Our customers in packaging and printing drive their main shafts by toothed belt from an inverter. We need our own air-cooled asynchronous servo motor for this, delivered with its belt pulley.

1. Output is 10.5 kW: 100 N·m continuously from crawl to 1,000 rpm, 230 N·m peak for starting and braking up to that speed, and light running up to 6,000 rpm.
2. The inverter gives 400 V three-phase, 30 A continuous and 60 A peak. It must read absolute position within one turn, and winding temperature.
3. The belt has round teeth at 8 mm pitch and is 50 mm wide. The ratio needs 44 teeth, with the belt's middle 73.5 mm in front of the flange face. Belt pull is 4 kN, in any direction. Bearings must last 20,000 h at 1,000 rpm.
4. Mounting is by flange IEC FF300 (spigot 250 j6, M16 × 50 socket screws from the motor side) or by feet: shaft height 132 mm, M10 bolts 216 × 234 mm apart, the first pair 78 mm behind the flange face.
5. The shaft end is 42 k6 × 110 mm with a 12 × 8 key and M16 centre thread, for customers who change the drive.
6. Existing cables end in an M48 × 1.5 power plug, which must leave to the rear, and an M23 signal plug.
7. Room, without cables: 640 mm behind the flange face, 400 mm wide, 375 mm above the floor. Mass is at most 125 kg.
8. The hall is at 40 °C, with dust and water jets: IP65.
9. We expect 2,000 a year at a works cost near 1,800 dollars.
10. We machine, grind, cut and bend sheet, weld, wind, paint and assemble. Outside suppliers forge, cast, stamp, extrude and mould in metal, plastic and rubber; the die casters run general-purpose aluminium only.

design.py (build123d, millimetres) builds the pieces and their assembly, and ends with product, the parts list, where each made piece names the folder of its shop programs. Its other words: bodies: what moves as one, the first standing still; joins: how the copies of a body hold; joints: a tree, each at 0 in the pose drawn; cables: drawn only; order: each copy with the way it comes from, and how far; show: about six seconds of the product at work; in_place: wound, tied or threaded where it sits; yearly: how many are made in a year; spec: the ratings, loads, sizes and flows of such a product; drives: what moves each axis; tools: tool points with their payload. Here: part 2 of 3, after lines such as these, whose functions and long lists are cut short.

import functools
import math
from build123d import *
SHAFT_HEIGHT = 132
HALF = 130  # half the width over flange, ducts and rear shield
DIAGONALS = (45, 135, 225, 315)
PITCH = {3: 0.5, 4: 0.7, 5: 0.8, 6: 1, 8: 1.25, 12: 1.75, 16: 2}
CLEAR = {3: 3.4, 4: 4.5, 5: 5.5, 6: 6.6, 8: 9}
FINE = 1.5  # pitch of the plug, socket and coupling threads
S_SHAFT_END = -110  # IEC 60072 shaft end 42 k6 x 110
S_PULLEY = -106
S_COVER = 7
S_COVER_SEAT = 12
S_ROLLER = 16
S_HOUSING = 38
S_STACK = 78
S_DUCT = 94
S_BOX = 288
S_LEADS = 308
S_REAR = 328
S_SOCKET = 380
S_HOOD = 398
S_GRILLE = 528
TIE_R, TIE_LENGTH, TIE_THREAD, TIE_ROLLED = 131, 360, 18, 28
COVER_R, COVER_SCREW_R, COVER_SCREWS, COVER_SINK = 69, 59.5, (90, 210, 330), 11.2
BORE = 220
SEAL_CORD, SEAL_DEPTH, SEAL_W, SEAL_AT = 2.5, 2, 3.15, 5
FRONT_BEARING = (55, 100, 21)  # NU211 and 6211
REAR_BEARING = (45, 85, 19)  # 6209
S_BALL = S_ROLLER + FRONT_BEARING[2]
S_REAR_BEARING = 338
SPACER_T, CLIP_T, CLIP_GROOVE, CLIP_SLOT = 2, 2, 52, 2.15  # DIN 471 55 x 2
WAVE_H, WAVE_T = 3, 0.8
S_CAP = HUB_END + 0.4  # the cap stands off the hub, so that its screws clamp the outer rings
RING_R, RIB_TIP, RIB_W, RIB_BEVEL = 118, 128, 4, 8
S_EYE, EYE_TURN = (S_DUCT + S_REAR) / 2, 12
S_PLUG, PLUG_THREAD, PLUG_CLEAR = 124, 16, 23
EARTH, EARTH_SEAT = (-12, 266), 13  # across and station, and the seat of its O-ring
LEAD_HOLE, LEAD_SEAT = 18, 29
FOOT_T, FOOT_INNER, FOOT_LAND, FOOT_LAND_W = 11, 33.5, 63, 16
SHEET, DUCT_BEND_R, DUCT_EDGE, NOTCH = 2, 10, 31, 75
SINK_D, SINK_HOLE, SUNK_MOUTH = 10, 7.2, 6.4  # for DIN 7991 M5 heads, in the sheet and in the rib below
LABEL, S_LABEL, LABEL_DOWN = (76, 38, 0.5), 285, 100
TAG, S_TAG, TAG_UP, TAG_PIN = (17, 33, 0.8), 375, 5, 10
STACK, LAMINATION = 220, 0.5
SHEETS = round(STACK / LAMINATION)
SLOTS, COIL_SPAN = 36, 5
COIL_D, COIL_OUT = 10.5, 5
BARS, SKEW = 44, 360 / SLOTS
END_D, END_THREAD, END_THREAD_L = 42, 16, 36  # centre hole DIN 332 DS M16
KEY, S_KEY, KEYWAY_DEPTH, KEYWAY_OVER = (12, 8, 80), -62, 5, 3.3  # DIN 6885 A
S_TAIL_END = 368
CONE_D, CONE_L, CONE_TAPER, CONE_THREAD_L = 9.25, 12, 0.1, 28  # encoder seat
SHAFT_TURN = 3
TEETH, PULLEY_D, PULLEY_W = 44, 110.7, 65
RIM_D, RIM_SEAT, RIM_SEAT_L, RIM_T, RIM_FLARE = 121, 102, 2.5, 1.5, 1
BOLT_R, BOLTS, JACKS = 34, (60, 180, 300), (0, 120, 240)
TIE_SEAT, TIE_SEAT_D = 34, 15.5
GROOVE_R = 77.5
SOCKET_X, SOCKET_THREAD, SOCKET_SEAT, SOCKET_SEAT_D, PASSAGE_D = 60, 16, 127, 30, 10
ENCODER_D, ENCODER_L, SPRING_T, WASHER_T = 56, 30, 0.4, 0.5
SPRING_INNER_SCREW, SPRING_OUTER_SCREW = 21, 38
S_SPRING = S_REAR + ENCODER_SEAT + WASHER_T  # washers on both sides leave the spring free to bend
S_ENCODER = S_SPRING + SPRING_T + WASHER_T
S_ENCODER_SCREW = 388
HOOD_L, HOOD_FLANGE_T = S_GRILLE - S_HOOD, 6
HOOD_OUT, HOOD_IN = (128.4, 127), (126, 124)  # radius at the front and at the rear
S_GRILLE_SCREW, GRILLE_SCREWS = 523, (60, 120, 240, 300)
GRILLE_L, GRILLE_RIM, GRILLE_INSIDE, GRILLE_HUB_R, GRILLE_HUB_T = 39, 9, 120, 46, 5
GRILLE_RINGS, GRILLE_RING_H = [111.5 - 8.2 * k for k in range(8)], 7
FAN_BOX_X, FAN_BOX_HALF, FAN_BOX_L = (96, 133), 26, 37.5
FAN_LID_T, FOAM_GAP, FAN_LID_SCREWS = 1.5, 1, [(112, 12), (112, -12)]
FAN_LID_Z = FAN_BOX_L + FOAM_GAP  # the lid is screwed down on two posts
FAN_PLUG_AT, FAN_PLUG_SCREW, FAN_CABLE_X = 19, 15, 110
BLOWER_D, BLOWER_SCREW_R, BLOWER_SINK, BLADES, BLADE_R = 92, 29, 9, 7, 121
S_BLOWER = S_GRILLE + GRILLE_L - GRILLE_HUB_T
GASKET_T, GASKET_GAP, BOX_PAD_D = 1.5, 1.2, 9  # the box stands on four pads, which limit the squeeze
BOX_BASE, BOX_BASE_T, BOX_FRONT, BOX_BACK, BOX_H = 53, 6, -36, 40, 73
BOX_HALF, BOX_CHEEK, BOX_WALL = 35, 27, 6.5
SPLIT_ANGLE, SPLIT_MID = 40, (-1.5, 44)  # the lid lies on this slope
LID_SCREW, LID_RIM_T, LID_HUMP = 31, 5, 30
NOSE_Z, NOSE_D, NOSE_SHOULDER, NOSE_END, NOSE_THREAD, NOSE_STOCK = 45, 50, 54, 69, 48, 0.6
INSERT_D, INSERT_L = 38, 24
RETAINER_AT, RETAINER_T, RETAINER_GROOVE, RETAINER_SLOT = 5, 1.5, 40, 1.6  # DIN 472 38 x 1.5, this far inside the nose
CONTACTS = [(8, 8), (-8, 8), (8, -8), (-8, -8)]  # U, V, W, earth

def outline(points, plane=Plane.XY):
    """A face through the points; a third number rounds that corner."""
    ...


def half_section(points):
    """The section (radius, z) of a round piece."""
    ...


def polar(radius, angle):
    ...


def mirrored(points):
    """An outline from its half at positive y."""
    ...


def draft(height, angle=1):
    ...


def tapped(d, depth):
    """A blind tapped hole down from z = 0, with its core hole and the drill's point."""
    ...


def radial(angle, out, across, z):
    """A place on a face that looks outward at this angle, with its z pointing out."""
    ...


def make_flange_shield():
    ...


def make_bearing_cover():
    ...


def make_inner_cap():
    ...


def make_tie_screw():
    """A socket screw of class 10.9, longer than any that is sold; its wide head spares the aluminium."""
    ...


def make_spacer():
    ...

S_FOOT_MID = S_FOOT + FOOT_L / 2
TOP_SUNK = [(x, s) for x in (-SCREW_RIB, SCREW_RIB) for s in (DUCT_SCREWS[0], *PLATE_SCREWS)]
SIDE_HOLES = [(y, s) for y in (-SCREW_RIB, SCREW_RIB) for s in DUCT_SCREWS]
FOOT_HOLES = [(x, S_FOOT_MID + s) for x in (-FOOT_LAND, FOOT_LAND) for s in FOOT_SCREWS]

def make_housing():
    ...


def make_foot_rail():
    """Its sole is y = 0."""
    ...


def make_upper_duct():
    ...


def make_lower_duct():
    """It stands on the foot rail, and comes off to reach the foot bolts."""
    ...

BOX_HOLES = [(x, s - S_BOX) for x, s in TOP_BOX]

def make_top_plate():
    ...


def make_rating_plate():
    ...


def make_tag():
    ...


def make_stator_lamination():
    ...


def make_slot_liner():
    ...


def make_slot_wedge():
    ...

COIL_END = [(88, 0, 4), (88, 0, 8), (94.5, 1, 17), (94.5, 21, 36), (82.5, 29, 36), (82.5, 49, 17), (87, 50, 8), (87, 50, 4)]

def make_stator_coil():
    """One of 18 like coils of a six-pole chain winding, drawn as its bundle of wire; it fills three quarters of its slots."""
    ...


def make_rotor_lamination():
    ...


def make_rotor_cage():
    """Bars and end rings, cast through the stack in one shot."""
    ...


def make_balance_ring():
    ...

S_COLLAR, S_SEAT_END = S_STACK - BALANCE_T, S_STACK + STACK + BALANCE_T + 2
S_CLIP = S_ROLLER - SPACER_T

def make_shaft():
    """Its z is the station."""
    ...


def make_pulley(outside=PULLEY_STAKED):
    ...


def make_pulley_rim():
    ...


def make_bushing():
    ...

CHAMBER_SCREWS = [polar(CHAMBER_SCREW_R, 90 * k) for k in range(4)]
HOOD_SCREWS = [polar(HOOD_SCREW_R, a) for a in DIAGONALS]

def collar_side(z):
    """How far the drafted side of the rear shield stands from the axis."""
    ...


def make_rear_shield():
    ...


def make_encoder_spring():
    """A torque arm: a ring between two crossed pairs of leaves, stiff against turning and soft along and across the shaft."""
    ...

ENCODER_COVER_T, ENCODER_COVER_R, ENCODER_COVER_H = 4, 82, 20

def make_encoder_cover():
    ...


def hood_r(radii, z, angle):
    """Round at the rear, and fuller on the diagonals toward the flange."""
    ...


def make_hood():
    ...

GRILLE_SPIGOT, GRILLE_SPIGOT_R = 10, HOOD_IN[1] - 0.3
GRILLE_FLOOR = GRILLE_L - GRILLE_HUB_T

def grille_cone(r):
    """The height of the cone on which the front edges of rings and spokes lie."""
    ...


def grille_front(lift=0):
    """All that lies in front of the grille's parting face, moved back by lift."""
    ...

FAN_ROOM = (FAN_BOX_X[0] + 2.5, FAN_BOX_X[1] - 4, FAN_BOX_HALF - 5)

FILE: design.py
@functools.cache
def grille_casting():
    (x0, x1), (in0, in1, in_half) = FAN_BOX_X, FAN_ROOM
    with BuildPart(mode=Mode.PRIVATE) as grille:
        revolve(half_section([(GRILLE_INSIDE, 0), (HOOD_OUT[1], 0), (HOOD_OUT[1] - 0.5, GRILLE_RIM, 3), (GRILLE_INSIDE + 0.6, GRILLE_RIM), (GRILLE_INSIDE, grille_cone(GRILLE_INSIDE))]), Axis.Z)
        for r in GRILLE_RINGS:
            z = grille_cone(r)
            revolve(half_section([(r - 1.6, z - 2), (r + 1.6, z - 2), (r + 1, z + GRILLE_RING_H), (r - 1, z + GRILLE_RING_H)]), Axis.Z)
        revolve(half_section([(0, GRILLE_FLOOR - 3), (GRILLE_HUB_R + 2.5, GRILLE_FLOOR - 3), (GRILLE_HUB_R + 2, GRILLE_L, 1.5), (0, GRILLE_L)]), Axis.Z)
        ends = [outline([(-3, grille_cone(r) - 2), (3, grille_cone(r) - 2), (2.3, grille_cone(r) + 4.5), (-2.3, grille_cone(r) + 4.5)], Plane.YZ.offset(r)) for r in (GRILLE_HUB_R, GRILLE_INSIDE + 2)]
        spoke = loft(ends, ruled=True, mode=Mode.PRIVATE)
        with PolarLocations(0, 6, 30):
            add(spoke)
        # terminal box for the blower's plug
        side = outline([(-FAN_BOX_HALF - 0.4, 0), (FAN_BOX_HALF + 0.4, 0), (FAN_BOX_HALF - 0.4, FAN_BOX_L, 2), (0.4 - FAN_BOX_HALF, FAN_BOX_L, 2)], Plane.YZ)
        plan = half_section([(x0 - 1, 0), (x1 + 0.4, 0), (x1 - 0.4, FAN_BOX_L), (x0, FAN_BOX_L)])
        add(extrude(side, x1 + 5, mode=Mode.PRIVATE) & extrude(plan, 40, both=True, mode=Mode.PRIVATE))
        room = outline(mirrored([(in0, in_half, 1.5), (in1, in_half, 1.5)]), Plane.XY.offset(FAN_BOX_L))
        add(extrude(room, -FAN_BOX_L, taper=1.5, mode=Mode.PRIVATE) - grille_front(3.5), mode=Mode.SUBTRACT)
        with Locations(FAN_LID_SCREWS):
            Cone(3.7, 3, FAN_LID_Z, align=(Align.CENTER, Align.CENTER, Align.MIN))
        add(grille_front(), mode=Mode.SUBTRACT)
        revolve(half_section([(GRILLE_INSIDE + 0.1, 0), (GRILLE_INSIDE + 0.7, -GRILLE_SPIGOT), (GRILLE_SPIGOT_R - 0.8, -GRILLE_SPIGOT), (GRILLE_SPIGOT_R - 0.2, 1 - GRILLE_SPIGOT), (GRILLE_SPIGOT_R, 0)]), Axis.Z)
        # pads that deepen the threads of the grille's screws
        levels = ((1 - GRILLE_SPIGOT, 1.2, 5), (grille_cone(GRILLE_INSIDE - 1), 1.7, 5.5), (6, 1.4, 5.2))
        pad = loft([outline(mirrored([(GRILLE_INSIDE - out, half), (GRILLE_INSIDE + 2, half)]), Plane.XY.offset(z)) for z, out, half in levels], ruled=True, mode=Mode.PRIVATE)
        with Locations([Rot(0, 0, a) for a in GRILLE_SCREWS]):
            add(pad)
    return grille.part


FAN_FACE_TILT = math.degrees(math.atan2(0.8, FAN_BOX_L))
FAN_FACE = Pos(FAN_BOX_X[1], 0, FAN_PLUG_AT) * Rot(0, -FAN_FACE_TILT, 0) * Location(Plane(origin=(0, 0, 0), x_dir=(0, 0, -1), z_dir=(1, 0, 0)))
BLOWER_SCREWS = [polar(BLOWER_SCREW_R, a) for a in DIAGONALS]
FAN_PLUG_HOLE, FAN_CABLE_HOLE, FAN_TAP = 18, 7, 7


def make_grille():
    with BuildPart() as grille:
        add(grille_casting())
        with Locations([(x, y, GRILLE_L) for x, y in BLOWER_SCREWS]):
            CounterSinkHole(CLEAR[4] / 2, BLOWER_SINK / 2, 10, counter_sink_angle=90)
        with Locations([radial(a, GRILLE_SPIGOT_R + 1, 0, S_GRILLE_SCREW - S_GRILLE) for a in GRILLE_SCREWS]):
            Hole(2, 8)
        with Locations([(x, y, FAN_LID_Z) for x, y in FAN_LID_SCREWS]):
            add(tapped(3, FAN_TAP), mode=Mode.SUBTRACT)
        with Locations((FAN_CABLE_X, 0, FAN_BOX_L)):
            Hole(FAN_CABLE_HOLE / 2)
        with Locations(FAN_FACE):
            Hole(FAN_PLUG_HOLE / 2, 8)
            with Locations((-FAN_PLUG_SCREW, 0), (FAN_PLUG_SCREW, 0)):
                add(tapped(3, FAN_TAP), mode=Mode.SUBTRACT)
    return grille.part


FAN_LID = [(FAN_BOX_X[0], FAN_BOX_HALF - 2.4, 2), (FAN_BOX_X[1] - 0.6, FAN_BOX_HALF - 2.4, 2)]


def make_fan_box_lid():
    with BuildPart() as lid:
        extrude(outline(mirrored(FAN_LID)), FAN_LID_T)
        with Locations(FAN_LID_SCREWS):
            Hole(CLEAR[3] / 2)
    return lid.part


# =====================================================================================
# Power box
# =====================================================================================
SPLIT = Pos(0, *SPLIT_MID) * Rot(SPLIT_ANGLE, 0, 0)
NOSE = Location(Plane(origin=(0, 0, NOSE_Z), x_dir=(1, 0, 0), z_dir=(0, 1, 0)))
NOSE_OUTSIDE = [(NOSE_THREAD / 2 - 1, NOSE_END), (NOSE_THREAD / 2, NOSE_END - 1), (NOSE_THREAD / 2, NOSE_SHOULDER + 3), (NOSE_THREAD / 2 - 1.2, NOSE_SHOULDER + 3), (NOSE_THREAD / 2 - 1.2, NOSE_SHOULDER)]
NOSE_INSIDE = [(INSERT_D / 2 + 0.6, NOSE_END), (INSERT_D / 2, NOSE_END - 0.6), (INSERT_D / 2, NOSE_END - INSERT_L), (INSERT_D / 2 - 3, NOSE_END - INSERT_L)]
RETAINER_FLANKS = (NOSE_END - RETAINER_AT, NOSE_END - RETAINER_AT + RETAINER_SLOT)
BOX_LEAN, LID_TAP = draft(BOX_H, 1.2), 7
BOX_ROOF = BOX_H - 6.5


def box_plan(inset, z):
    """The tower's outline at the height z; the back is square, since a slide forms it."""
    lean = BOX_LEAN * z / BOX_H
    back = BOX_BACK - inset - lean * bool(inset)
    half, cheek = BOX_HALF + 0.3 - inset - lean, BOX_CHEEK - 0.4 * inset - lean
    return [(-half, BOX_FRONT + 0.7 * inset + lean), (half, BOX_FRONT + 0.7 * inset + lean), (half, back - 7 + 0.6 * inset), (cheek, back), (-cheek, back), (-half, back - 7 + 0.6 * inset)]


@functools.cache
def box_room():
    plans = [outline([(x, y, 2) for x, y in box_plan(BOX_WALL, z)], Plane.XY.offset(z)) for z in (0, BOX_ROOF)]
    with BuildPart(mode=Mode.PRIVATE) as room:
        loft(plans, ruled=True)
    return room.part


@functools.cache
def nose_core():
    with BuildPart(mode=Mode.PRIVATE) as core:
        revolve(half_section([(0, 28), (INSERT_D / 2 - 2.6, 28), (INSERT_D / 2 - 2, NOSE_END - INSERT_L + NOSE_STOCK), (INSERT_D / 2 - 1.2, NOSE_END - INSERT_L + NOSE_STOCK), (INSERT_D / 2 - 0.4, NOSE_END), (0, NOSE_END)]), Axis.Z)
    return NOSE * core.part


@functools.cache
def box_casting():
    base = lambda lean, z: outline([(lean - BOX_BASE, BOX_FRONT - 2 + lean, 5), (BOX_BASE - lean, BOX_FRONT - 2 + lean, 5), (BOX_BASE - lean, BOX_BACK), (lean - BOX_BASE, BOX_BACK)], Plane.XY.offset(z))
    with BuildPart(mode=Mode.PRIVATE) as box:
        loft([outline(box_plan(0, z), Plane.XY.offset(z)) for z in (0, BOX_H)], ruled=True)
        split(bisect_by=Plane(SPLIT), keep=Keep.BOTTOM)
        loft([base(0, 0), base(0.3, BOX_BASE_T)], ruled=True)
        with Locations(BOX_HOLES):
            Cone(BOX_PAD_D / 2 - 0.2, BOX_PAD_D / 2, GASKET_GAP, align=(Align.CENTER, Align.CENTER, Align.MAX))
        with Locations(NOSE * Pos(0, 0, BOX_BACK)):
            Cone(NOSE_D / 2 + 0.2, NOSE_D / 2 - 0.5, NOSE_END - BOX_BACK, align=(Align.CENTER, Align.CENTER, Align.MIN))
        add(box_room(), mode=Mode.SUBTRACT)
        add(nose_core(), mode=Mode.SUBTRACT)
    return box.part


def make_power_box():
    turned = half_section([(NOSE_D, NOSE_SHOULDER), *NOSE_OUTSIDE[::-1], *NOSE_INSIDE, (0, NOSE_END - INSERT_L), (0, 80), (NOSE_D, 80)])
    with BuildPart() as box:
        add(box_casting())
        add(NOSE * revolve(turned, Axis.Z, mode=Mode.PRIVATE), mode=Mode.SUBTRACT)
        with Locations(NOSE * Pos(0, 0, RETAINER_FLANKS[0])):
            Cylinder(RETAINER_GROOVE / 2, RETAINER_SLOT, align=(Align.CENTER, Align.CENTER, Align.MIN), mode=Mode.SUBTRACT)
        with Locations([(x, y, BOX_BASE_T) for x, y in BOX_HOLES]):
            Hole(CLEAR[5] / 2, BOX_BASE_T + GASKET_GAP)
        with Locations(SPLIT):
            with Locations((-LID_SCREW, 0), (LID_SCREW, 0)):
                add(tapped(3, LID_TAP), mode=Mode.SUBTRACT)
    return box.part


def on_lid(y, z, *radius):
    """A point of the box's side view, in the lid's own y and z."""
    point = (SPLIT * Pos(0, 0, GASKET_GAP)).inverse() * Pos(0, y, z)
    return (point.position.Y, point.position.Z, *radius)


LID_ENDS = (-44.5, 42)
LID_SIDE = [on_lid(BOX_FRONT + 1, 19), on_lid(BOX_FRONT + 3.5, 62, 2), on_lid(-20, BOX_H, 2), on_lid(27, BOX_H)]
LID_ROOM = [on_lid(BOX_FRONT + 4, 19), on_lid(BOX_FRONT + 6.4, 60.6, 2), on_lid(-19, BOX_H - 3, 2), on_lid(27, BOX_H - 3)]


def lid_hump(side, half, notch):
    """The lid's hump or its hollow: a side view, between drafted cheeks, notched at the screws."""
    (y0, z0), (y1, z1) = side[0], side[-1]
    with BuildPart(mode=Mode.PRIVATE) as hump:
        extrude(outline([(y0, -2), *side, (y1, -2)], Plane.YZ), half + 1, both=True)
        with BuildSketch():
            Rectangle(2 * half, 120)
        extrude(amount=50, taper=4, mode=Mode.INTERSECT)
        with Locations((-LID_SCREW, 0), (LID_SCREW, 0)):
            Cone(notch, notch + 1.6, 45, align=(Align.CENTER, Align.CENTER, Align.MIN), mode=Mode.SUBTRACT)
    return hump.part


def lid_room():
    return lid_hump(LID_ROOM, LID_HUMP - 3, 7)


@functools.cache
def lid_casting():
    front, back = LID_ENDS
    with BuildPart(mode=Mode.PRIVATE) as lid:
        extrude(outline([(-BOX_HALF, front, 1.5), (BOX_HALF, front, 1.5), (BOX_HALF - 1.3, back, 1.5), (1.3 - BOX_HALF, back, 1.5)]), LID_RIM_T, taper=3)
        extrude(outline([on_lid(10, BOX_H), on_lid(50, BOX_H), on_lid(50, BOX_H + 9), on_lid(10, BOX_H + 9)], Plane.YZ), 40, both=True, mode=Mode.SUBTRACT)
        add(lid_hump(LID_SIDE, LID_HUMP, 4.2))
        add(lid_room(), mode=Mode.SUBTRACT)
    return lid.part


def make_box_lid():
    with BuildPart() as lid:
        add(lid_casting())
        with Locations((-LID_SCREW, 0, LID_RIM_T), (LID_SCREW, 0, LID_RIM_T)):
            Hole(CLEAR[3] / 2, LID_RIM_T)
    return lid.part


BOX_GASKET = ([(-BOX_BASE + 1, BOX_FRONT - 1, 4), (BOX_BASE - 1, BOX_FRONT - 1, 4), (BOX_BASE - 1, BOX_BACK, 2), (1 - BOX_BASE, BOX_BACK, 2)],
              [(x, y, 2) for x, y in box_plan(BOX_WALL, 0)], [(x, y, BOX_PAD_D + 0.6) for x, y in BOX_HOLES])
LID_GASKET = ([(-BOX_HALF, LID_ENDS[0], 1.5), (BOX_HALF, LID_ENDS[0], 1.5), (BOX_HALF - 1.3, LID_ENDS[1], 1.5), (1.3 - BOX_HALF, LID_ENDS[1], 1.5)],
              [(-25, -37, 3), (25, -37, 3), (25, 34, 3), (-25, 34, 3)], [(x, 0, 3.2) for x in (-LID_SCREW, LID_SCREW)])
FAN_GASKET = (mirrored(FAN_LID), [], [(x, y, 6.2) for x, y in FAN_LID_SCREWS])


def gasket(outside, window, holes):
    with BuildPart() as sheet:
        extrude(outline(outside), GASKET_T)
        if window:
            extrude(outline(window), GASKET_T, mode=Mode.SUBTRACT)
        for x, y, d in holes:
            with Locations((x, y)):
                Hole(d / 2)
    return sheet.part


def make_box_gasket():
    return gasket(*BOX_GASKET)


def make_lid_gasket():
    return gasket(*LID_GASKET)


def make_fan_gasket():
    return gasket(*FAN_GASKET)


# =====================================================================================
# Bought parts
# =====================================================================================
def round_part(points):
    with BuildPart() as part:
        revolve(half_section(points), Axis.Z)
    return part.part


def shank(d, length):
    return [(0, -length), (0.38 * d, -length), (d / 2, 0.12 * d - length)]


def socket_screw(profile, top, key, depth):
    with BuildPart() as screw:
        revolve(half_section(profile), Axis.Z)
        with BuildSketch(Plane.XY.offset(top)):
            RegularPolygon(key / 2, 6, major_radius=False)
        extrude(amount=-depth, mode=Mode.SUBTRACT)
    return screw.part


def make_cap_screw(d, length):  # ISO 4762
    r, key = {3: (2.75, 2.5), 4: (3.5, 3), 5: (4.25, 4)}[d]
    return socket_screw([*shank(d, length), (d / 2, 0), (r, 0), (r, 0.9 * d), (r - 0.1 * d, d), (0, d)], d, key, 0.55 * d)


def make_button_screw(d, length):  # ISO 7380
    r, h = 0.95 * d, 0.55 * d
    return socket_screw([*shank(d, length), (d / 2, 0), (r, 0), (r, 0.2 * h), (0.6 * r, h, d / 2), (0, h)], h, {4: 2.5, 5: 3}[d], 0.65 * h)


def make_sunk_screw(d, length, head=None):  # ISO 10642, or DIN 7991 with its smaller head
    r = (head or 2.24 * d) / 2
    return socket_screw([*shank(d, length), (d / 2, d / 2 - r), (r, 0), (0, 0)], 0, {4: 2.5, 5: 3, 8: 5}[d], 0.42 * d)


def make_pan_screw(d, length):  # ISO 7045
    r, h = {3: (2.8, 2.4), 4: (4, 3.1), 5: (4.75, 3.7)}[d]
    with BuildPart() as screw:
        revolve(half_section([*shank(d, length), (d / 2, 0), (r, 0), (r, h, 0.55 * h), (0, h)]), Axis.Z)
        with BuildSketch(Plane.XY.offset(h)):
            Rectangle(d, 0.2 * d)
            Rectangle(0.2 * d, d)
        extrude(amount=-0.55 * h, mode=Mode.SUBTRACT)
    return screw.part


def make_hex_bolt(length):  # ISO 4017 M6
    with BuildPart() as bolt:
        with BuildSketch():
            RegularPolygon(5, 6, major_radius=False)
        extrude(amount=4)
        revolve(half_section([(0, 0), (6, 0), (6, 3.3), (4.9, 4), (0, 4)]), Axis.Z, mode=Mode.INTERSECT)
        revolve(half_section([*shank(6, length), (3, 0), (0, 0)]), Axis.Z)
    return bolt.part


LOCK_WASHER_T, EARTH_WASHER_T = 1.6, 1.2


def make_lock_washer(outside, bore, thickness):  # DIN 127 B, pressed flat
    with BuildPart() as washer:
        with BuildSketch():
            Circle(outside / 2)
            Circle(bore / 2, mode=Mode.SUBTRACT)
            Rectangle(0.6, 7, align=(Align.CENTER, Align.MIN), mode=Mode.SUBTRACT)
        extrude(amount=thickness)
    return washer.part


def make_washer():  # ISO 7089 M3
    return round_part([(1.6, 0), (3.5, 0), (3.5, WASHER_T), (1.6, WASHER_T)])


def make_eye_bolt():
    with BuildPart() as bolt:
        revolve(half_section([*shank(12, 17), (6, 0), (12.5, 0), (12.2, 5), (5, 10), (0, 10)]), Axis.Z)
        with Locations(Location((0, 0, 26), (90, 0, 0))):
            Torus(20, 5)
    return bolt.part


def make_screw_plug():  # DIN 908 M16 x 1.5
    return socket_screw([(0, -12), (7, -12), (8, -11), (8, -2.25), (6.8, -2.25), (6.8, 0), (10.5, 0), (10.5, 2.5), (10, 3), (0, 3)], 3, 8, 7.5)


def make_drive_pin():  # ISO 8746 3 x 6
    return round_part([(0, -6), (1.2, -6), (1.5, -5), (1.5, 0), (2.6, 0), (2.6, 1.8, 1.6), (0, 1.8)])


def make_key():
    with BuildPart() as key:
        with BuildSketch():
            SlotOverall(KEY[2], KEY[0], rotation=90)
        extrude(amount=KEY[1])
    return key.part


def make_circlip():
    inner = CLIP_GROOVE / 2
    with BuildPart() as clip:
        with BuildSketch():
            with Locations((0, 1.1)):
                Circle(inner + 4.3)
            with Locations((0, -inner)):
                RectangleRounded(17, 14, 2)
            Circle(inner, mode=Mode.SUBTRACT)
            Rectangle(6.5, 2 * inner, align=(Align.CENTER, Align.MAX), mode=Mode.SUBTRACT)
            with Locations((-5.9, -inner - 4), (5.9, -inner - 4)):
                Circle(1.25, mode=Mode.SUBTRACT)
        extrude(amount=CLIP_T)
    return clip.part


def make_wave_spring():
    wave = (WAVE_H - WAVE_T) / 2
    edge = lambda r: Edge.make_spline([(*polar(r, 10 * k), wave + wave * math.cos(math.radians(40 * k))) for k in range(36)], periodic=True)
    with BuildPart() as spring:
        extrude(Face.make_surface_from_curves(edge(37.5), edge(42.2)), amount=WAVE_T, dir=(0, 0, 1))
    return spring.part


def make_o_ring(bore):
    with BuildPart() as ring:
        Torus((bore + SEAL_CORD) / 2, SEAL_CORD / 2)
    return ring.part


def bearing_sizes(size):
    """Bore radius, outer radius, width, pitch radius and the radius of a ball."""
    inner, outer = size[0] / 2, size[1] / 2
    return inner, outer, size[2], (inner + outer) / 2, 0.3 * (outer - inner)


def make_ball_inner(size):
    inner, outer, width, pitch, ball = bearing_sizes(size)
    with BuildPart() as ring:
        revolve(half_section([(inner + 1, 0), (pitch - 0.65 * ball, 0), (pitch - 0.65 * ball, width), (inner + 1, width), (inner, width - 1), (inner, 1)]), Axis.Z)
        with Locations((0, 0, width / 2)):
            Torus(pitch, ball + 0.04, mode=Mode.SUBTRACT)
    return ring.part


def make_ball_outer(size):
    """The outer ring with its balls and both shields."""
    inner, outer, width, pitch, ball = bearing_sizes(size)
    land, lip = pitch + 0.65 * ball, pitch - 0.65 * ball + 0.05
    half = [(outer, 1), (outer - 1, 0), (land + 1.5, 0), (land + 1.5, 0.6), (lip, 0.6), (lip, 1.6), (land, 1.6)]
    with BuildPart() as ring:
        revolve(half_section(half + [(r, width - z) for r, z in half[::-1]]), Axis.Z)
        with Locations((0, 0, width / 2)):
            with PolarLocations(pitch, 10):
                Sphere(ball, rotation=(0, 0, 180))
    return ring.part


ROLLER_TRACK, ROLLER_R, ROLLER_L = 33, 6, 13


def make_roller_inner():
    inner, _, width, *_ = bearing_sizes(FRONT_BEARING)
    return round_part([(inner + 1, 0), (ROLLER_TRACK - 0.5, 0), (ROLLER_TRACK, 1.5), (ROLLER_TRACK, width - 1.5), (ROLLER_TRACK - 0.5, width), (inner + 1, width), (inner, width - 1), (inner, 1)])


def make_roller_outer():
    """The outer ring with its ribs and rollers."""
    _, outer, width, *_ = bearing_sizes(FRONT_BEARING)
    pitch, rib = ROLLER_TRACK + ROLLER_R + 0.03, (width - ROLLER_L) / 2
    half = [(outer, 1), (outer - 1, 0), (pitch + 3.5, 0), (pitch + 3.5, rib), (pitch + ROLLER_R - 0.2, rib)]
    with BuildPart() as ring:
        revolve(half_section(half + [(r, width - z) for r, z in half[::-1]]), Axis.Z)
        with Locations((0, 0, width / 2)):
            with PolarLocations(pitch, 16):
                Cylinder(ROLLER_R, ROLLER_L)
    return ring.part


SENSOR_R, SENSOR_L = 2, 16


def make_temperature_sensor():
    return round_part([(0, 0), (SENSOR_R, 0, 1.5), (SENSOR_R, SENSOR_L, 1), (0, SENSOR_L)])


ENCODER_SOCKET = (ENCODER_D / 2 + 3, 17)  # its face and its height on the case


def make_encoder_case():
    r = ENCODER_D / 2
    with BuildPart() as case:
        revolve(half_section([(7.05, 0), (r, 0), (r, 10), (r - 1, 10), (r - 1, ENCODER_L, 2), (7.05, ENCODER_L), (7.05, 12.05), (20, 12.05), (20, 9.95), (7.05, 9.95)]), Axis.Z)
        with Locations((ENCODER_SOCKET[0] - 4, 0, ENCODER_SOCKET[1])):
            Box(8, 18, 9)
        with Locations((ENCODER_SOCKET[0], 0, ENCODER_SOCKET[1])):
            Box(8, 14, 5, mode=Mode.SUBTRACT)
        with Locations([Location((x, 0, 0), (180, 0, 0)) for x in (-SPRING_INNER_SCREW, SPRING_INNER_SCREW)]):
            Hole(1.5, 7.5)
    return case.part


def make_encoder_shaft():
    """Cone, hollow shaft and code disc."""
    mouth, seat = S_TAIL_END - S_ENCODER, S_ENCODER_SCREW - S_ENCODER
    return round_part([(2.7, mouth - CONE_L), ((CONE_D - CONE_L * CONE_TAPER) / 2, mouth - CONE_L), ((CONE_D + 2 * CONE_TAPER) / 2, mouth + 2), (7, mouth + 2), (7, 10), (19.5, 10), (19.5, 12), (7, 12),
                       (7, ENCODER_L - 1), (4.6, ENCODER_L - 1), (4.6, seat), (2.7, seat)])


def make_encoder_lead_plug():
    with BuildPart() as plug:
        Box(4, 14.06, 5, align=(Align.MAX, Align.CENTER, Align.CENTER))
        Box(6, 16, 7, align=(Align.MIN, Align.CENTER, Align.CENTER))
    return plug.part

def make_encoder_socket():
    with BuildPart() as socket:
        with BuildSketch():
            RegularPolygon(12.5, 6, major_radius=False)
        extrude(amount=2.5)
        revolve(half_section([*shank(SOCKET_THREAD, 10), (SOCKET_THREAD / 2, 0), (11.5, 0), (11.5, 13), (9.5, 13), (9.5, 5), (0, 5)]), Axis.Z)
    return socket.part


ENCODER_PLUG_H = 52.5


def make_encoder_plug():
    with BuildPart() as plug:
        revolve(half_section([(11.5, 0), (13.8, 0), (13.8, 16), (12.8, 18), (12.8, 32), (12.2, 33), (11.6, ENCODER_PLUG_H, 1.5), (0, ENCODER_PLUG_H), (0, 3), (9.4, 3), (9.4, 10.5), (11.5, 10.5)]), Axis.Z)
        with Locations((0, 0, 3)):
            with PolarLocations(16, 10):
                Cylinder(3.2, 16, align=(Align.CENTER, Align.CENTER, Align.MIN), mode=Mode.SUBTRACT)
    return plug.part


def make_power_insert():
    """Insulator with four power pins, two sensor pins and their crimp barrels; z = 0 is the nose's end."""
    with BuildPart() as insert:
        with BuildSketch(Plane.XY.offset(-INSERT_L)):
            Circle(INSERT_D / 2 + 0.04)
        extrude(amount=INSERT_L - RETAINER_AT)
        with BuildSketch():
            RectangleRounded(23.5, 23.5, 4)
        extrude(amount=-RETAINER_AT)
        with BuildSketch(Plane.XY.offset(-INSERT_L - 8)):
            with Locations(CONTACTS):
                Circle(2.8)
            with Locations((-1.6, 0), (1.6, 0)):
                Circle(1.2)
        extrude(amount=INSERT_L + 8 + 12)
    return insert.part


def make_retaining_ring():
    outer = RETAINER_GROOVE / 2
    with BuildPart() as ring:
        with BuildSketch():
            Circle(outer)
            with Locations((0, -0.8)):
                Circle(outer - 2.9, mode=Mode.SUBTRACT)
            with Locations((-6.5, 3.6 - outer), (6.5, 3.6 - outer)):
                Circle(2.3)
                Circle(1.25, mode=Mode.SUBTRACT)
            Rectangle(8, outer, align=(Align.CENTER, Align.MAX), mode=Mode.SUBTRACT)
        extrude(amount=RETAINER_T)
    return ring.part


COUPLING_L, POWER_PLUG_L = 36, 139


def make_coupling_ring():
    grip = NOSE_END - NOSE_SHOULDER
    grooves = [p for z in (5, 27) for p in ((28, z), (27.2, z + 0.5), (27.2, z + 1.5), (28, z + 2))]
    return round_part([(NOSE_THREAD / 2, 0.5), (27, 0.5), (28, 1.5), *grooves, (28, COUPLING_L - 1), (27, COUPLING_L), (21.1, COUPLING_L), (21.1, grip + 14), (NOSE_THREAD / 2, grip + 14)])


def make_power_plug():
    """z = 0 is the nose's end."""
    back = COUPLING_L - NOSE_END + NOSE_SHOULDER + 0.1
    with BuildPart() as plug:
        revolve(half_section([(0, 0), (23.5, 0), (23.5, 14), (21, 14), (21, back), (26, back), (26, 30), (25, 31), (25, 36), (26.5, 37), (26.5, 49), (25, 50), (25, 53), (26, 54), (26, 56), (24.5, 57),
                              (24.5, 108, 1.5), (19, 108), (19, 120), (17, 120), (17, 123), (18.5, 123), (18.5, 134), (12.5, POWER_PLUG_L), (0, POWER_PLUG_L)]), Axis.Z)
        for z, flats, height in ((109, 43, 6), (123, 37.4, 8)):  # gland body and its cap nut
            with BuildSketch(Plane.XY.offset(z)):
                RegularPolygon(flats / 2, 6, major_radius=False, rotation=30)
            extrude(amount=height)
        with BuildSketch():
            with Locations(CONTACTS):
                Circle(2.82)
            with Locations((-1.6, 0), (1.6, 0)):
                Circle(1.22)
        extrude(amount=13, mode=Mode.SUBTRACT)
    return plug.part


def make_lead_bush():
    r = LEAD_HOLE / 2
    with BuildPart() as bush:
        revolve(half_section([(r - 1, -23), (r - 0.4, -23), (r + 0.4, -20.6), (r - 0.05, -20.6), (r - 0.05, 0), (r + 1.5, 0), (r + 1.5, 1.5), (r - 1, 1.5, 0.8)]), Axis.Z)
        with BuildSketch(Plane.XY.offset(-23)):
            with PolarLocations(r, 4, 45):
                Rectangle(4, 1.5)
        extrude(amount=12, mode=Mode.SUBTRACT)
    return bush.part


def make_cable_sleeve():
    r = FAN_CABLE_HOLE / 2
    return round_part([(2.5, -7), (r - 0.3, -7), (r + 0.8, -5.4), (r, -5.4), (r, 2), (r + 1.2, 2), (r + 1.2, 3.5), (2.5, 3.5)])


def make_ring_terminal():
    with BuildPart() as terminal:
        with BuildSketch():
            Circle(4.75)
            Rectangle(4.8, 8, align=(Align.CENTER, Align.MIN))
            Circle(2.65, mode=Mode.SUBTRACT)
        extrude(amount=1)
        with Locations(Location((0, 11, 2.9), (90, 0, 0))):
            Cylinder(2.9, 8)
    return terminal.part


FAN_PLUG_FLANGE, FAN_PLUG_OUT, FAN_PLUG_DOWN = 3, 28, 29
FAN_INSERT_SCREW, FAN_INSERT_TOP, FAN_INSERT_TAP = -14, 25.5, 6


def make_fan_socket():
    """Angled housing; z points away from the box, its mouth looks down."""
    with BuildPart() as housing:
        extrude(outline([(FAN_PLUG_SCREW + 7.5, 0, 4), (11, 14, 3), (-11, 14, 3), (-FAN_PLUG_SCREW - 7.5, 0, 4), (-11, -14, 3), (11, -14, 3)]), FAN_PLUG_FLANGE)
        extrude(outline([(13, 0), (13, FAN_PLUG_OUT, 7), (-FAN_PLUG_DOWN, FAN_PLUG_OUT), (-FAN_PLUG_DOWN, 3), (-13, 3), (-13, 0)], Plane.YZ), 11.8, both=True)
        with Locations((0, -FAN_PLUG_DOWN, 15.5)):
            Box(20, 36, 20, mode=Mode.SUBTRACT)
        with Locations((0, FAN_INSERT_SCREW, FAN_PLUG_OUT)):
            Hole(CLEAR[3] / 2, 3)
        with Locations((-FAN_PLUG_SCREW, 0), (FAN_PLUG_SCREW, 0)):
            Hole(CLEAR[3] / 2)
    return housing.part


def make_fan_insert():
    with BuildPart() as insert:
        with Locations((0, -FAN_PLUG_DOWN + 7.5, 15.5)):
            Box(20, 21, 20)
        with Locations([Location((x, -FAN_PLUG_DOWN - 3, 15.5 + z), (90, 0, 0)) for x in (-4.5, 4.5) for z in (-4.5, 4.5)]):
            Hole(1.4, 10)
        with Locations((0, FAN_INSERT_SCREW, FAN_INSERT_TOP)):
            Hole(1.5, FAN_INSERT_TAP)
    return insert.part


def make_blower_motor():
    """Flange, bearing tube and wound stator; it hangs from z = 0."""
    with BuildPart() as motor:
        revolve(half_section([(0, 0), (BLOWER_D / 2 - 4, 0), (BLOWER_D / 2 - 4, -14), (35, -14), (35, -72), (4.03, -72), (4.03, -22), (7, -22), (7, -19.9), (0, -19.9)]), Axis.Z)
        with Locations(BLOWER_SCREWS):
            Hole(2, 9)
    return motor.part


def make_impeller():
    """Rotor bell with its shaft and blades."""
    def blade_section(radius, chord, angle):
        return Plane.YZ.offset(radius) * Pos(0, -70) * Rot(0, 0, angle) * outline([(-chord / 2, 0), (0, 0.06 * chord - 0.8, chord), (chord / 2, 0), (chord / 2, 1.4), (0, 0.06 * chord + 0.8, chord), (-chord / 2, 1.4)])

    with BuildPart() as impeller:
        blade = loft([blade_section(40, 42, 55), blade_section(80, 60, 36), blade_section(BLADE_R + 1, 76, 26)], mode=Mode.PRIVATE)
        with PolarLocations(0, BLADES):
            add(blade)
        Cylinder(BLADE_R, 300, mode=Mode.INTERSECT)
        revolve(half_section([(0, -92), (BLOWER_D / 2, -92, 6), (BLOWER_D / 2, -15), (35.5, -15), (35.5, -76), (4, -76), (4, -21.95), (6.5, -21.95), (6.5, -19.95), (0, -19.95)]), Axis.Z)
    return impeller.part


# =====================================================================================
# Assembly
# =====================================================================================
MOTOR = Location(Plane(origin=(0, 0, SHAFT_HEIGHT), x_dir=(-1, 0, 0), z_dir=(0, 1, 0)))
ROTOR = MOTOR * Rot(0, 0, SHAFT_TURN)
FORWARD = Rot(180, 0, 0)
TOP_Z = SHAFT_HEIGHT + HALF
BOX = Pos(0, S_BOX, TOP_Z + GASKET_GAP)
S_STACK_MID = S_STACK + STACK / 2
COILS, COIL_START = SLOTS // 2, 90


def at(station, angle=0, radius=0, frame=MOTOR):
    return frame * Pos(*polar(radius, angle), station)


def on_side(angle, across, station, out=HALF):
    return MOTOR * radial(angle, out, across, station)


def on_top(x, station, z=TOP_Z):
    return Pos(x, station, z)


TAG_PLACE = MOTOR * Pos(collar_side(S_TAG - S_REAR), TAG_UP, S_TAG) * Rot(0, 89, 0)
FAN_PLUG = at(S_GRILLE) * FAN_FACE
S_SLEEVE = S_GRILLE + grille_cone(FAN_CABLE_X) + 3.5
# The sensor lies against the outer leg of a rear coil end, in the gap to the next one
SENSOR_COIL = 1
SENSOR_TURN = COIL_START + SENSOR_COIL * 360 / COILS
LEG_FOOT, LEG_HEAD = (Vector(*polar(r, SENSOR_TURN + a), S_STACK + STACK + z) for r, a, z in COIL_END[2:4])
LEG_MID, LEG_ANGLE = (LEG_FOOT + LEG_HEAD) / 2, SENSOR_TURN + (COIL_END[2][1] + COIL_END[3][1]) / 2
SENSOR = MOTOR * Location(Plane(origin=LEG_MID, x_dir=polar(1, LEG_ANGLE), z_dir=LEG_FOOT - LEG_HEAD)) * Pos(0, -COIL_D / 2 - SENSOR_R, -SENSOR_L / 2)

if __name__ == "__main__":
    stator_lamination, rotor_lamination = make_stator_lamination(), make_rotor_lamination()
    liner, wedge, coil = make_slot_liner(), make_slot_wedge(), make_stator_coil()
    foot_rail, lower_duct, balance_ring, rim = make_foot_rail(), make_lower_duct(), make_balance_ring(), make_pulley_rim()
    spigot_seal, eye_bolt, pulley_bolt = make_o_ring(BORE - 2 * SEAL_DEPTH), make_eye_bolt(), make_hex_bolt(30)
    tie_screw, hood_screw, chamber_screw, lid_screw = make_tie_screw(), make_cap_screw(5, 16), make_cap_screw(4, 12), make_cap_screw(3, 12)
    cover_screw, foot_screw, top_screw, blower_screw = make_sunk_screw(5, 60), make_sunk_screw(8, 25), make_sunk_screw(5, 12, SINK_D), make_sunk_screw(4, 12)
    duct_screw, grille_screw, small_screw, plug_screw = make_pan_screw(5, 12), make_button_screw(4, 8), make_pan_screw(3, 6), make_pan_screw(3, 8)
    box_screw, lock_washer, washer = make_button_screw(5, 20), make_lock_washer(11.8, 6.4, LOCK_WASHER_T), make_washer()
    assembly = Compound(children=[
        at(S_HOUSING) * make_housing(),  # Housing-1
        *[MOTOR * Pos(0, -SHAFT_HEIGHT, S_FOOT_MID) * Rot(0, a, 0) * foot_rail for a in (0, 180)],  # Foot rail
        *[on_side(270, x, s, SHAFT_HEIGHT - 0.24) * foot_screw for x, s in FOOT_HOLES],  # Foot screw
        *[at(S_STACK + k * LAMINATION) * stator_lamination for k in range(SHEETS)],  # Stator lamination
        *[at(S_STACK_MID) * Rot(0, 0, k * 360 / SLOTS) * liner for k in range(SLOTS)],  # Slot liner
        *[at(S_STACK_MID) * Rot(0, 0, k * 360 / SLOTS) * wedge for k in range(SLOTS)],  # Slot wedge
        *[at(S_STACK_MID) * Rot(0, 0, COIL_START + k * 360 / COILS) * coil for k in range(COILS)],  # Stator coil
        SENSOR * make_temperature_sensor(),  # Temperature sensor-1
        at(0) * make_flange_shield(),  # Flange shield-1
        *[at(s) * spigot_seal for s in (S_HOUSING + SEAL_AT, S_REAR - SEAL_AT)],  # Spigot O-ring
        at(S_COVER) * make_bearing_cover(),  # Bearing cover-1
        at(S_COVER_SEAT + SEAL_DEPTH / 2) * make_o_ring(130),  # Front O-ring-1
        at(S_CAP) * make_inner_cap(),  # Inner cap-1
        *[at(S_COVER, a, COVER_SCREW_R) * FORWARD * cover_screw for a in COVER_SCREWS],  # Cover screw
        at(S_ROLLER) * make_roller_outer(),  # Roller bearing outer-1
        at(S_ROLLER) * make_roller_inner(),  # Roller bearing inner-1
        at(S_BALL) * make_ball_outer(FRONT_BEARING),  # Front bearing outer-1
        at(S_BALL) * make_ball_inner(FRONT_BEARING),  # Front bearing inner-1
        at(S_REAR_BEARING) * make_ball_outer(REAR_BEARING),  # Rear bearing outer-1
        at(S_REAR_BEARING) * make_ball_inner(REAR_BEARING),  # Rear bearing inner-1
        at(S_CLIP) * make_spacer(),  # Bearing spacer-1
        at(S_CLIP - CLIP_T) * make_circlip(),  # Circlip-1
        at(S_REAR_BEARING + REAR_BEARING[2]) * make_wave_spring(),  # Wave spring-1
        ROTOR * make_shaft(),  # Shaft-1
        *[at(S_STACK + k * LAMINATION, frame=ROTOR) * Rot(0, 0, SKEW * (k + 0.5) * LAMINATION / STACK) * rotor_lamination for k in range(SHEETS)],  # Rotor lamination
        at(S_STACK, frame=ROTOR) * make_rotor_cage(),  # Rotor cage-1
        *[at(s, frame=ROTOR) * balance_ring for s in (S_COLLAR, S_STACK + STACK)],  # Balance ring
        ROTOR * Pos(0, KEYWAY_DEPTH - END_D / 2, S_KEY) * Rot(90, 0, 0) * make_key(),  # Key-1
        at(S_PULLEY, frame=ROTOR) * make_pulley(),  # Pulley-1
        at(S_PULLEY + RIM_SEAT_L, frame=ROTOR) * FORWARD * rim,  # Pulley rim-1
        at(S_PULLEY + PULLEY_W - RIM_SEAT_L, frame=ROTOR) * rim,  # Pulley rim-2
        at(S_PULLEY, frame=ROTOR) * make_bushing(),  # Taper bushing-1
        *[at(S_PULLEY, a, BOLT_R, ROTOR) * FORWARD * lock_washer for a in BOLTS],  # Lock washer
        *[at(S_PULLEY - LOCK_WASHER_T, a, BOLT_R, ROTOR) * FORWARD * pulley_bolt for a in BOLTS],  # Bushing bolt
        at(S_REAR) * make_rear_shield(),  # Rear shield-1
        *[at(S_REAR + TIE_SEAT, a, TIE_R) * tie_screw for a in DIAGONALS],  # Tie screw
        at(S_ENCODER) * make_encoder_case(),  # Encoder case-1
        at(S_ENCODER) * make_encoder_shaft(),  # Encoder shaft-1
        at(S_ENCODER_SCREW) * make_cap_screw(5, 45),  # Encoder screw-1
        at(S_SPRING) * make_encoder_spring(),  # Encoder spring-1
        *[at(S_SPRING + SPRING_T, a, SPRING_INNER_SCREW) * washer for a in (0, 180)],  # Plain washer
        *[at(S_SPRING - WASHER_T, a, SPRING_OUTER_SCREW) * washer for a in (90, 270)],  # Plain washer
        *[at(S_SPRING, a, SPRING_INNER_SCREW) * FORWARD * small_screw for a in (0, 180)],  # Small screw
        *[at(S_SPRING + SPRING_T, a, SPRING_OUTER_SCREW) * small_screw for a in (90, 270)],  # Small screw
        at(S_ENCODER + ENCODER_SOCKET[1], 0, ENCODER_SOCKET[0]) * make_encoder_lead_plug(),  # Encoder lead plug-1
        at(S_HOOD - SEAL_DEPTH + SEAL_CORD / 2 - 0.25) * make_o_ring(2 * GROOVE_R - 3),  # Cover O-ring-1
        at(S_HOOD) * make_encoder_cover(),  # Encoder cover-1
        *[MOTOR * Pos(x, y, S_HOOD + ENCODER_COVER_T) * chamber_screw for x, y in CHAMBER_SCREWS],  # Encoder cover screw
        on_top(-SOCKET_X, S_SOCKET, SHAFT_HEIGHT + SOCKET_SEAT) * make_encoder_socket(),  # Encoder socket-1
        on_top(-SOCKET_X, S_SOCKET, SHAFT_HEIGHT + SOCKET_SEAT + 2.5) * make_encoder_plug(),  # Encoder plug-1
        TAG_PLACE * make_tag(),  # Tag-1
        MOTOR * radial(0, collar_side(S_TAG - S_REAR) + TAG[2] + 0.04, TAG_UP + TAG_PIN, S_TAG) * make_drive_pin(),  # Tag pin-1
        at(S_DUCT) * make_upper_duct(),  # Upper duct-1
        *[Location(Plane(origin=(side * RIB_TIP, S_EYE, FOOT_T), x_dir=(0, side, 0), z_dir=(side, 0, 0))) * lower_duct for side in (-1, 1)],  # Lower duct
        *[on_side(a, y, s) * duct_screw for a in (0, 180) for y, s in SIDE_HOLES],  # Duct screw
        Location(Plane(origin=(-HALF, S_LABEL, SHAFT_HEIGHT - LABEL_DOWN), x_dir=(0, -1, 0), z_dir=(-1, 0, 0))) * make_rating_plate(),  # Rating plate-1
        *[on_side(a, 0, S_EYE, RIB_TIP) * Rot(0, 0, EYE_TURN) * eye_bolt for a in (0, 180)],  # Eye bolt
        on_top(0, S_PLUG, TOP_Z - SHEET) * make_screw_plug(),  # Screw plug-1
        on_top(0, S_LEADS, TOP_Z - SHEET - SEAL_DEPTH / 2) * make_o_ring(LEAD_SEAT - 2 * SEAL_CORD - 0.5),  # Lead O-ring-1
        on_top(-EARTH[0], EARTH[1], TOP_Z - SHEET - SEAL_DEPTH / 2) * make_o_ring(EARTH_SEAT - 2 * SEAL_CORD),  # Earth O-ring-1
        on_top(0, S_BOX, TOP_Z - SHEET) * make_top_plate(),  # Top plate-1
        *[on_top(x, s) * top_screw for x, s in TOP_SUNK],  # Top screw
        on_top(0, S_LEADS) * make_lead_bush(),  # Lead bush-1
        on_top(-EARTH[0], EARTH[1]) * make_ring_terminal(),  # Earth terminal-1
        on_top(-EARTH[0], EARTH[1], TOP_Z + 1) * make_lock_washer(9.2, 5.1, EARTH_WASHER_T),  # Earth washer-1
        on_top(-EARTH[0], EARTH[1], TOP_Z + 1 + EARTH_WASHER_T) * make_cap_screw(5, 16),  # Earth screw-1
        on_top(0, S_BOX, TOP_Z - (GASKET_T - GASKET_GAP) / 2) * make_box_gasket(),  # Box gasket-1
        BOX * make_power_box(),  # Power box-1
        *[BOX * Pos(x, y, BOX_BASE_T) * box_screw for x, y in BOX_HOLES],  # Box screw
        BOX * SPLIT * Pos(0, 0, (GASKET_GAP - GASKET_T) / 2) * make_lid_gasket(),  # Lid gasket-1
        BOX * SPLIT * Pos(0, 0, GASKET_GAP) * make_box_lid(),  # Box lid-1
        *[BOX * SPLIT * Pos(x, 0, GASKET_GAP + LID_RIM_T) * lid_screw for x in (-LID_SCREW, LID_SCREW)],  # Lid screw
        BOX * NOSE * Pos(0, 0, NOSE_END) * make_power_insert(),  # Power insert-1
        BOX * NOSE * Pos(0, 0, RETAINER_FLANKS[0]) * make_retaining_ring(),  # Retaining ring-1
        BOX * NOSE * Pos(0, 0, NOSE_END) * make_power_plug(),  # Power plug-1
        BOX * NOSE * Pos(0, 0, NOSE_SHOULDER) * make_coupling_ring(),  # Coupling ring-1
        at(S_HOOD) * make_hood(),  # Hood-1
        *[MOTOR * Pos(x, y, S_HOOD + HOOD_FLANGE_T) * hood_screw for x, y in HOOD_SCREWS],  # Hood screw
        at(S_GRILLE) * make_grille(),  # Grille-1
        *[on_side(a, 0, S_GRILLE_SCREW, hood_r(HOOD_OUT, S_GRILLE_SCREW - S_HOOD, a) + 0.15) * grille_screw for a in GRILLE_SCREWS],  # Grille screw
        at(S_BLOWER) * make_blower_motor(),  # Blower motor-1
        at(S_BLOWER) * make_impeller(),  # Impeller-1
        *[MOTOR * Pos(x, y, S_GRILLE + GRILLE_L) * blower_screw for x, y in BLOWER_SCREWS],  # Blower screw
        at(S_SLEEVE, 0, FAN_CABLE_X) * make_cable_sleeve(),  # Cable sleeve-1
        at(S_GRILLE + FAN_BOX_L + (FOAM_GAP - GASKET_T) / 2) * make_fan_gasket(),  # Fan gasket-1
        at(S_GRILLE + FAN_LID_Z) * make_fan_box_lid(),  # Fan box lid-1
        *[MOTOR * Pos(x, y, S_GRILLE + FAN_LID_Z + FAN_LID_T) * small_screw for x, y in FAN_LID_SCREWS],  # Small screw
        FAN_PLUG * make_fan_socket(),  # Fan socket-1
        FAN_PLUG * make_fan_insert(),  # Fan insert-1
        FAN_PLUG * Pos(0, FAN_INSERT_SCREW, FAN_PLUG_OUT) * small_screw,  # Small screw-7
        *[FAN_PLUG * Pos(x, 0, FAN_PLUG_FLANGE) * plug_screw for x in (-FAN_PLUG_SCREW, FAN_PLUG_SCREW)],  # Fan socket screw
    ])


# =====================================================================================
# Product
# =====================================================================================
def copies(name, count):
    return [f"{name}-{k + 1}" for k in range(count)]


def made(folder, material, finish, **more):
    return {"folder": folder, "material": material, "finish": finish, **more}


def bought(name, material, finish, grams, **more):
    return {"bought": name, "material": material, "finish": finish, "grams": grams, **more}


def thread(male, d, pitch, start, end):
    return {"male": male, "d": d, "pitch": pitch, "from": list(start), "to": list(end)}


def put(names, way=None, travel=None):
    names = [names] if isinstance(names, str) else names
    return {"put": names, **({"from": list(way), "travel": travel} if way else {})}


def outward(angle):
    """The product's direction for an angle in the motor's frame."""
    x, z = polar(1, angle)
    return [-x, 0, z]


def point(angle, radius, station):
    return list(at(station, angle, radius).position)


def cable(d, finish, *stops):
    return {"d": d, "finish": finish, "through": [["frame", list(place), list(way)] for place, way in stops]}


FRONT, REAR, UP, DOWN, LEFT, RIGHT = [0, -1, 0], [0, 1, 0], [0, 0, 1], [0, 0, -1], [-1, 0, 0], [1, 0, 0]
BLACK, PALE, ORANGE = "#25272b paint", "#c9cfd3 paint", "#d9853b plastic"
STATOR_SHEETS, ROTOR_SHEETS = copies("Stator lamination", SHEETS), copies("Rotor lamination", SHEETS)
LID_WAY = [0, -math.sin(math.radians(SPLIT_ANGLE)), math.cos(math.radians(SPLIT_ANGLE))]
FAN_WAY = [-math.cos(math.radians(FAN_FACE_TILT)), math.sin(math.radians(FAN_FACE_TILT)), 0]
PLUG_Z, S_BARRELS, S_GLAND = TOP_Z + GASKET_GAP + NOSE_Z, S_BOX + NOSE_END - INSERT_L - 8, S_BOX + NOSE_END + POWER_PLUG_L
ENCODER_TOP = SHAFT_HEIGHT + SOCKET_SEAT + 2.5 + ENCODER_PLUG_H


PHASES = {-1: "black plastic", 0: "grey plastic", 1: "brown plastic"}  # U, V and W, by their sides of the lead bush
PHASE_STEP = 2  # coils from the start of one phase to that of the next: 120 electrical degrees
COIL_PITCH, S_COIL_TOP, CROWN_R = 360 / COILS, S_STACK + STACK + COIL_END[3][2], (COIL_END[3][0] + COIL_END[4][0]) / 2


def along(angle):
    """The direction round the stator at an angle in the motor's frame."""
    return outward(angle + 90)


def phase_lead(side):
    """From the first coil of a phase, up through the housing to its contact."""
    x, s, start = 4 * side, S_LEADS + 3.5, COIL_START + side * PHASE_STEP * COIL_PITCH
    if not side:
        return cable(4, PHASES[side], (point(start, 93, S_LEADS - 2), UP), ([0, S_LEADS - 2, TOP_Z], UP), ([-3, S_BARRELS - 16, PLUG_Z - 25], UP), ([-8, S_BARRELS, PLUG_Z - 8], REAR))
    midway = (start + COIL_START) / 2
    return cable(4, PHASES[side], (point(start, 93, S_LEADS), [-0.1 * side, 0.1, 1]), (point(midway, 103, s), outward(midway - 90 * side)),
                 ([4 * x, s, SHAFT_HEIGHT + 101], [-side, 0, 0.15]), ([x, s, SHAFT_HEIGHT + 109], UP), ([x, s, TOP_Z], UP),
                 ([7 * side, S_BARRELS - 16, PLUG_Z - 9], UP), ([8 * side, S_BARRELS, PLUG_Z + 8], REAR))


def coil_link(first, last, finish, radius):
    """A sleeved joint from the crown of one coil to that of another."""
    a, b = (COIL_START + k * COIL_PITCH + 25 for k in (first, last))
    rise = lambda angle, way: [along(angle)[0], way, along(angle)[2]]
    return cable(3, finish, (point(a, CROWN_R, S_COIL_TOP + COIL_D / 2), rise(a, 0.7)), (point((a + b) / 2, radius, S_COIL_TOP + 11), along((a + b) / 2)), (point(b, CROWN_R, S_COIL_TOP + COIL_D / 2), rise(b, -0.7)))


def sensor_lead(side):
    x, s = 1.6 * side, S_LEADS - 6.5
    return cable(1.2, "white plastic", (list((SENSOR * Pos(side, 0, SENSOR_L)).position), list(Plane(SENSOR).z_dir)), (point(SENSOR_TURN + 2, 98 + side, s + 4), [-0.7, -0.4, 0.6]),
                 (point(97, 101 + side, s), LEFT), ([0.7 * side, s, SHAFT_HEIGHT + 114], UP), ([x, s, PLUG_Z - 18], UP), ([x, S_BARRELS, PLUG_Z], REAR))


product = {
    "name": "Asynchronous servo motor, frame 130, 10.5 kW, with blower and toothed pulley",
    "yearly": 2000,
    "pieces": {
        "Housing": made("housing", "aluminium 6063-T6", BLACK),
        "Foot rail": made("foot_rail", "aluminium 6061-T6", BLACK),
        "Flange shield": made("flange_shield", "cast iron", "#393c3e paint"),
        "Bearing cover": made("bearing_cover", "steel C45", "#76827f steel"),
        "Inner cap": made("inner_cap", "steel C45", "blackened steel"),
        "Bearing spacer": made("bearing_spacer", "steel C45", "blackened steel"),
        "Tie screw": made("tie_screw", "bolt steel 23MnB4", "zinc steel", threads=[thread(True, 8, PITCH[8], (0, 0, -TIE_LENGTH), (0, 0, TIE_ROLLED - TIE_LENGTH))]),
        "Stator lamination": made("stator_lamination", "electrical steel M400-50A", "grey steel"),
        "Slot liner": made("slot_liner", "PET", "#e8dfc0 plastic"),
        "Slot wedge": made("slot_wedge", "PPS-GF40", "#8a5a2b plastic"),
        "Rotor lamination": made("rotor_lamination", "electrical steel M400-50A", "grey steel"),
        "Rotor cage": made("rotor_cage", "aluminium A380", "aluminium"),  # the die caster takes no 99.7% rotor aluminium, so bars and rings are sized for this alloy's conductivity
        "Balance ring": made("balance_ring", "steel C45", "blackened steel"),
        "Shaft": made("shaft", "steel C45", "#5d5852 steel", threads=[thread(False, END_THREAD, 2, (0, 0, S_SHAFT_END + 9), (0, 0, S_SHAFT_END + END_THREAD_L))]),
        "Pulley": made("pulley", "steel C45", "#4a4643 steel", set=True),
        "Pulley rim": made("pulley_rim", "mild steel S235", "#dde3e6 paint"),
        "Taper bushing": made("taper_bushing", "steel C45", "#dde3e6 paint"),
        "Rear shield": made("rear_shield", "aluminium A356", BLACK),
        "Encoder spring": made("encoder_spring", "stainless spring steel 301", "stainless steel", flexible=True),
        "Encoder cover": made("encoder_cover", "aluminium A380", "aluminium"),
        "Upper duct": made("upper_duct", "steel DC01", BLACK),
        "Lower duct": made("lower_duct", "steel DC01", BLACK),
        "Top plate": made("top_plate", "steel DC01", BLACK),
        "Rating plate": made("rating_plate", "aluminium 5052-H32", "#3a3b42 paint"),
        "Tag": made("tag", "aluminium 5052-H32", "aluminium"),
        "Power box": made("power_box", "aluminium A380", BLACK),
        "Box lid": made("box_lid", "aluminium A380", BLACK),
        "Box gasket": made("box_gasket", "rubber NBR", "black rubber"),  # 50 Shore A, as is the lid's
        "Lid gasket": made("lid_gasket", "rubber NBR", "black rubber"),
        "Fan gasket": made("fan_gasket", "foam", "black rubber"),  # closed-cell EPDM
        "Hood": made("hood", "aluminium A380", BLACK),
        "Grille": made("grille", "aluminium A380", PALE),
        "Fan box lid": made("fan_box_lid", "aluminium 5052-H32", PALE),
        # The wire is bought, and wound and laid in by the maker
        "Stator coil": bought("enamelled copper wire 1.18 mm, class F, wound to a coil of 17 turns, 3 in hand", "copper", "copper", 360),
        "Temperature sensor": bought("winding temperature sensor KTY84-130 potted in a sleeve", "epoxy", "white plastic", 2),
        "Roller bearing outer": bought("cylindrical roller bearing NU211/C3, 55 x 100 x 21", "bearing steel 100Cr6", "bright steel", 490),
        "Roller bearing inner": bought("cylindrical roller bearing NU211/C3, 55 x 100 x 21", "bearing steel 100Cr6", "bright steel", 170),
        "Front bearing outer": bought("ball bearing 6211-2Z/C3, 55 x 100 x 21", "bearing steel 100Cr6", "bright steel", 420),
        "Front bearing inner": bought("ball bearing 6211-2Z/C3, 55 x 100 x 21", "bearing steel 100Cr6", "bright steel", 190),
        "Rear bearing outer": bought("ball bearing 6209-2Z/C3, 45 x 85 x 19", "bearing steel 100Cr6", "bright steel", 290),
        "Rear bearing inner": bought("ball bearing 6209-2Z/C3, 45 x 85 x 19", "bearing steel 100Cr6", "bright steel", 130),
        "Circlip": bought("shaft circlip DIN 471 55 x 2, groove 52 x 2.15", "spring steel", "blackened spring steel", 12),
        "Retaining ring": bought("bore circlip DIN 472 38 x 1.5, groove 40 x 1.6", "spring steel", "blackened spring steel", 4),
        "Wave spring": bought("wave spring washer for bearing 6209, 84.4 x 75 x 0.8, free height 6, 300 N", "spring steel", "bright steel", 7.4, flexible=True),
        "Key": bought("parallel key DIN6885 A 12 x 8 x 80, steel C45", "steel C45", "blackened steel", 58),
        "Spigot O-ring": {"bought": "ORING 216x2.5", "material": "rubber NBR"},
        "Front O-ring": {"bought": "ORING 130x2.5", "material": "rubber NBR"},
        "Earth O-ring": {"bought": "ORING 8x2.5", "material": "rubber NBR"},
        "Cover O-ring": {"bought": "ORING 152x2.5", "material": "rubber NBR"},
        "Lead O-ring": {"bought": "ORING 23.5x2.5", "material": "rubber NBR"},

        "Encoder case": bought("optical single-turn absolute encoder, 512 sine periods, cone shaft 9.25, 7 to 12 V 80 mA", "aluminium", "aluminium", 170,
                               threads=[thread(False, 3, 0.5, (x, 0, 0), (x, 0, 7.5)) for x in (-SPRING_INNER_SCREW, SPRING_INNER_SCREW)]),
        "Encoder shaft": bought("optical single-turn absolute encoder, 512 sine periods, cone shaft 9.25, 7 to 12 V 80 mA", "stainless steel", "bright steel", 40),
        "Encoder lead plug": bought("keyed crimp plug, 8 poles, 2 mm pitch", "PA6", "white plastic", 1),
        "Encoder socket": bought("signal socket M23, 12 pins, screw-in M16 x 1.5, IP67", "zinc", "#1d1e22 paint", 35,
                                 threads=[thread(True, SOCKET_THREAD, FINE, (0, 0, 0), (0, 0, -10)), thread(True, 23, 1, (0, 0, 2.5), (0, 0, 13))]),
        "Encoder plug": bought("signal plug M23, 12 pins, plastic over metal, IP67", "PA6", "#2a2f38 plastic", 70, threads=[thread(False, 23, 1, (0, 0, 0), (0, 0, 10.5))]),
        "Power insert": bought("power socket insert, 4 crimp contacts 600 V 70 A and 2 signal contacts", "PA6-GF30 V0", "black plastic", 90),
        "Power plug": bought("round power plug M48, 4 + 2 poles, 600 V 70 A, with cable gland, IP67", "zinc", "#9aa0a0 nickel", 520),
        "Coupling ring": bought("round power plug M48, 4 + 2 poles, 600 V 70 A, with cable gland, IP67", "zinc", "#9aa0a0 nickel", 140,
                                threads=[thread(False, NOSE_THREAD, FINE, (0, 0, 0.5), (0, 0, NOSE_END - NOSE_SHOULDER))]),
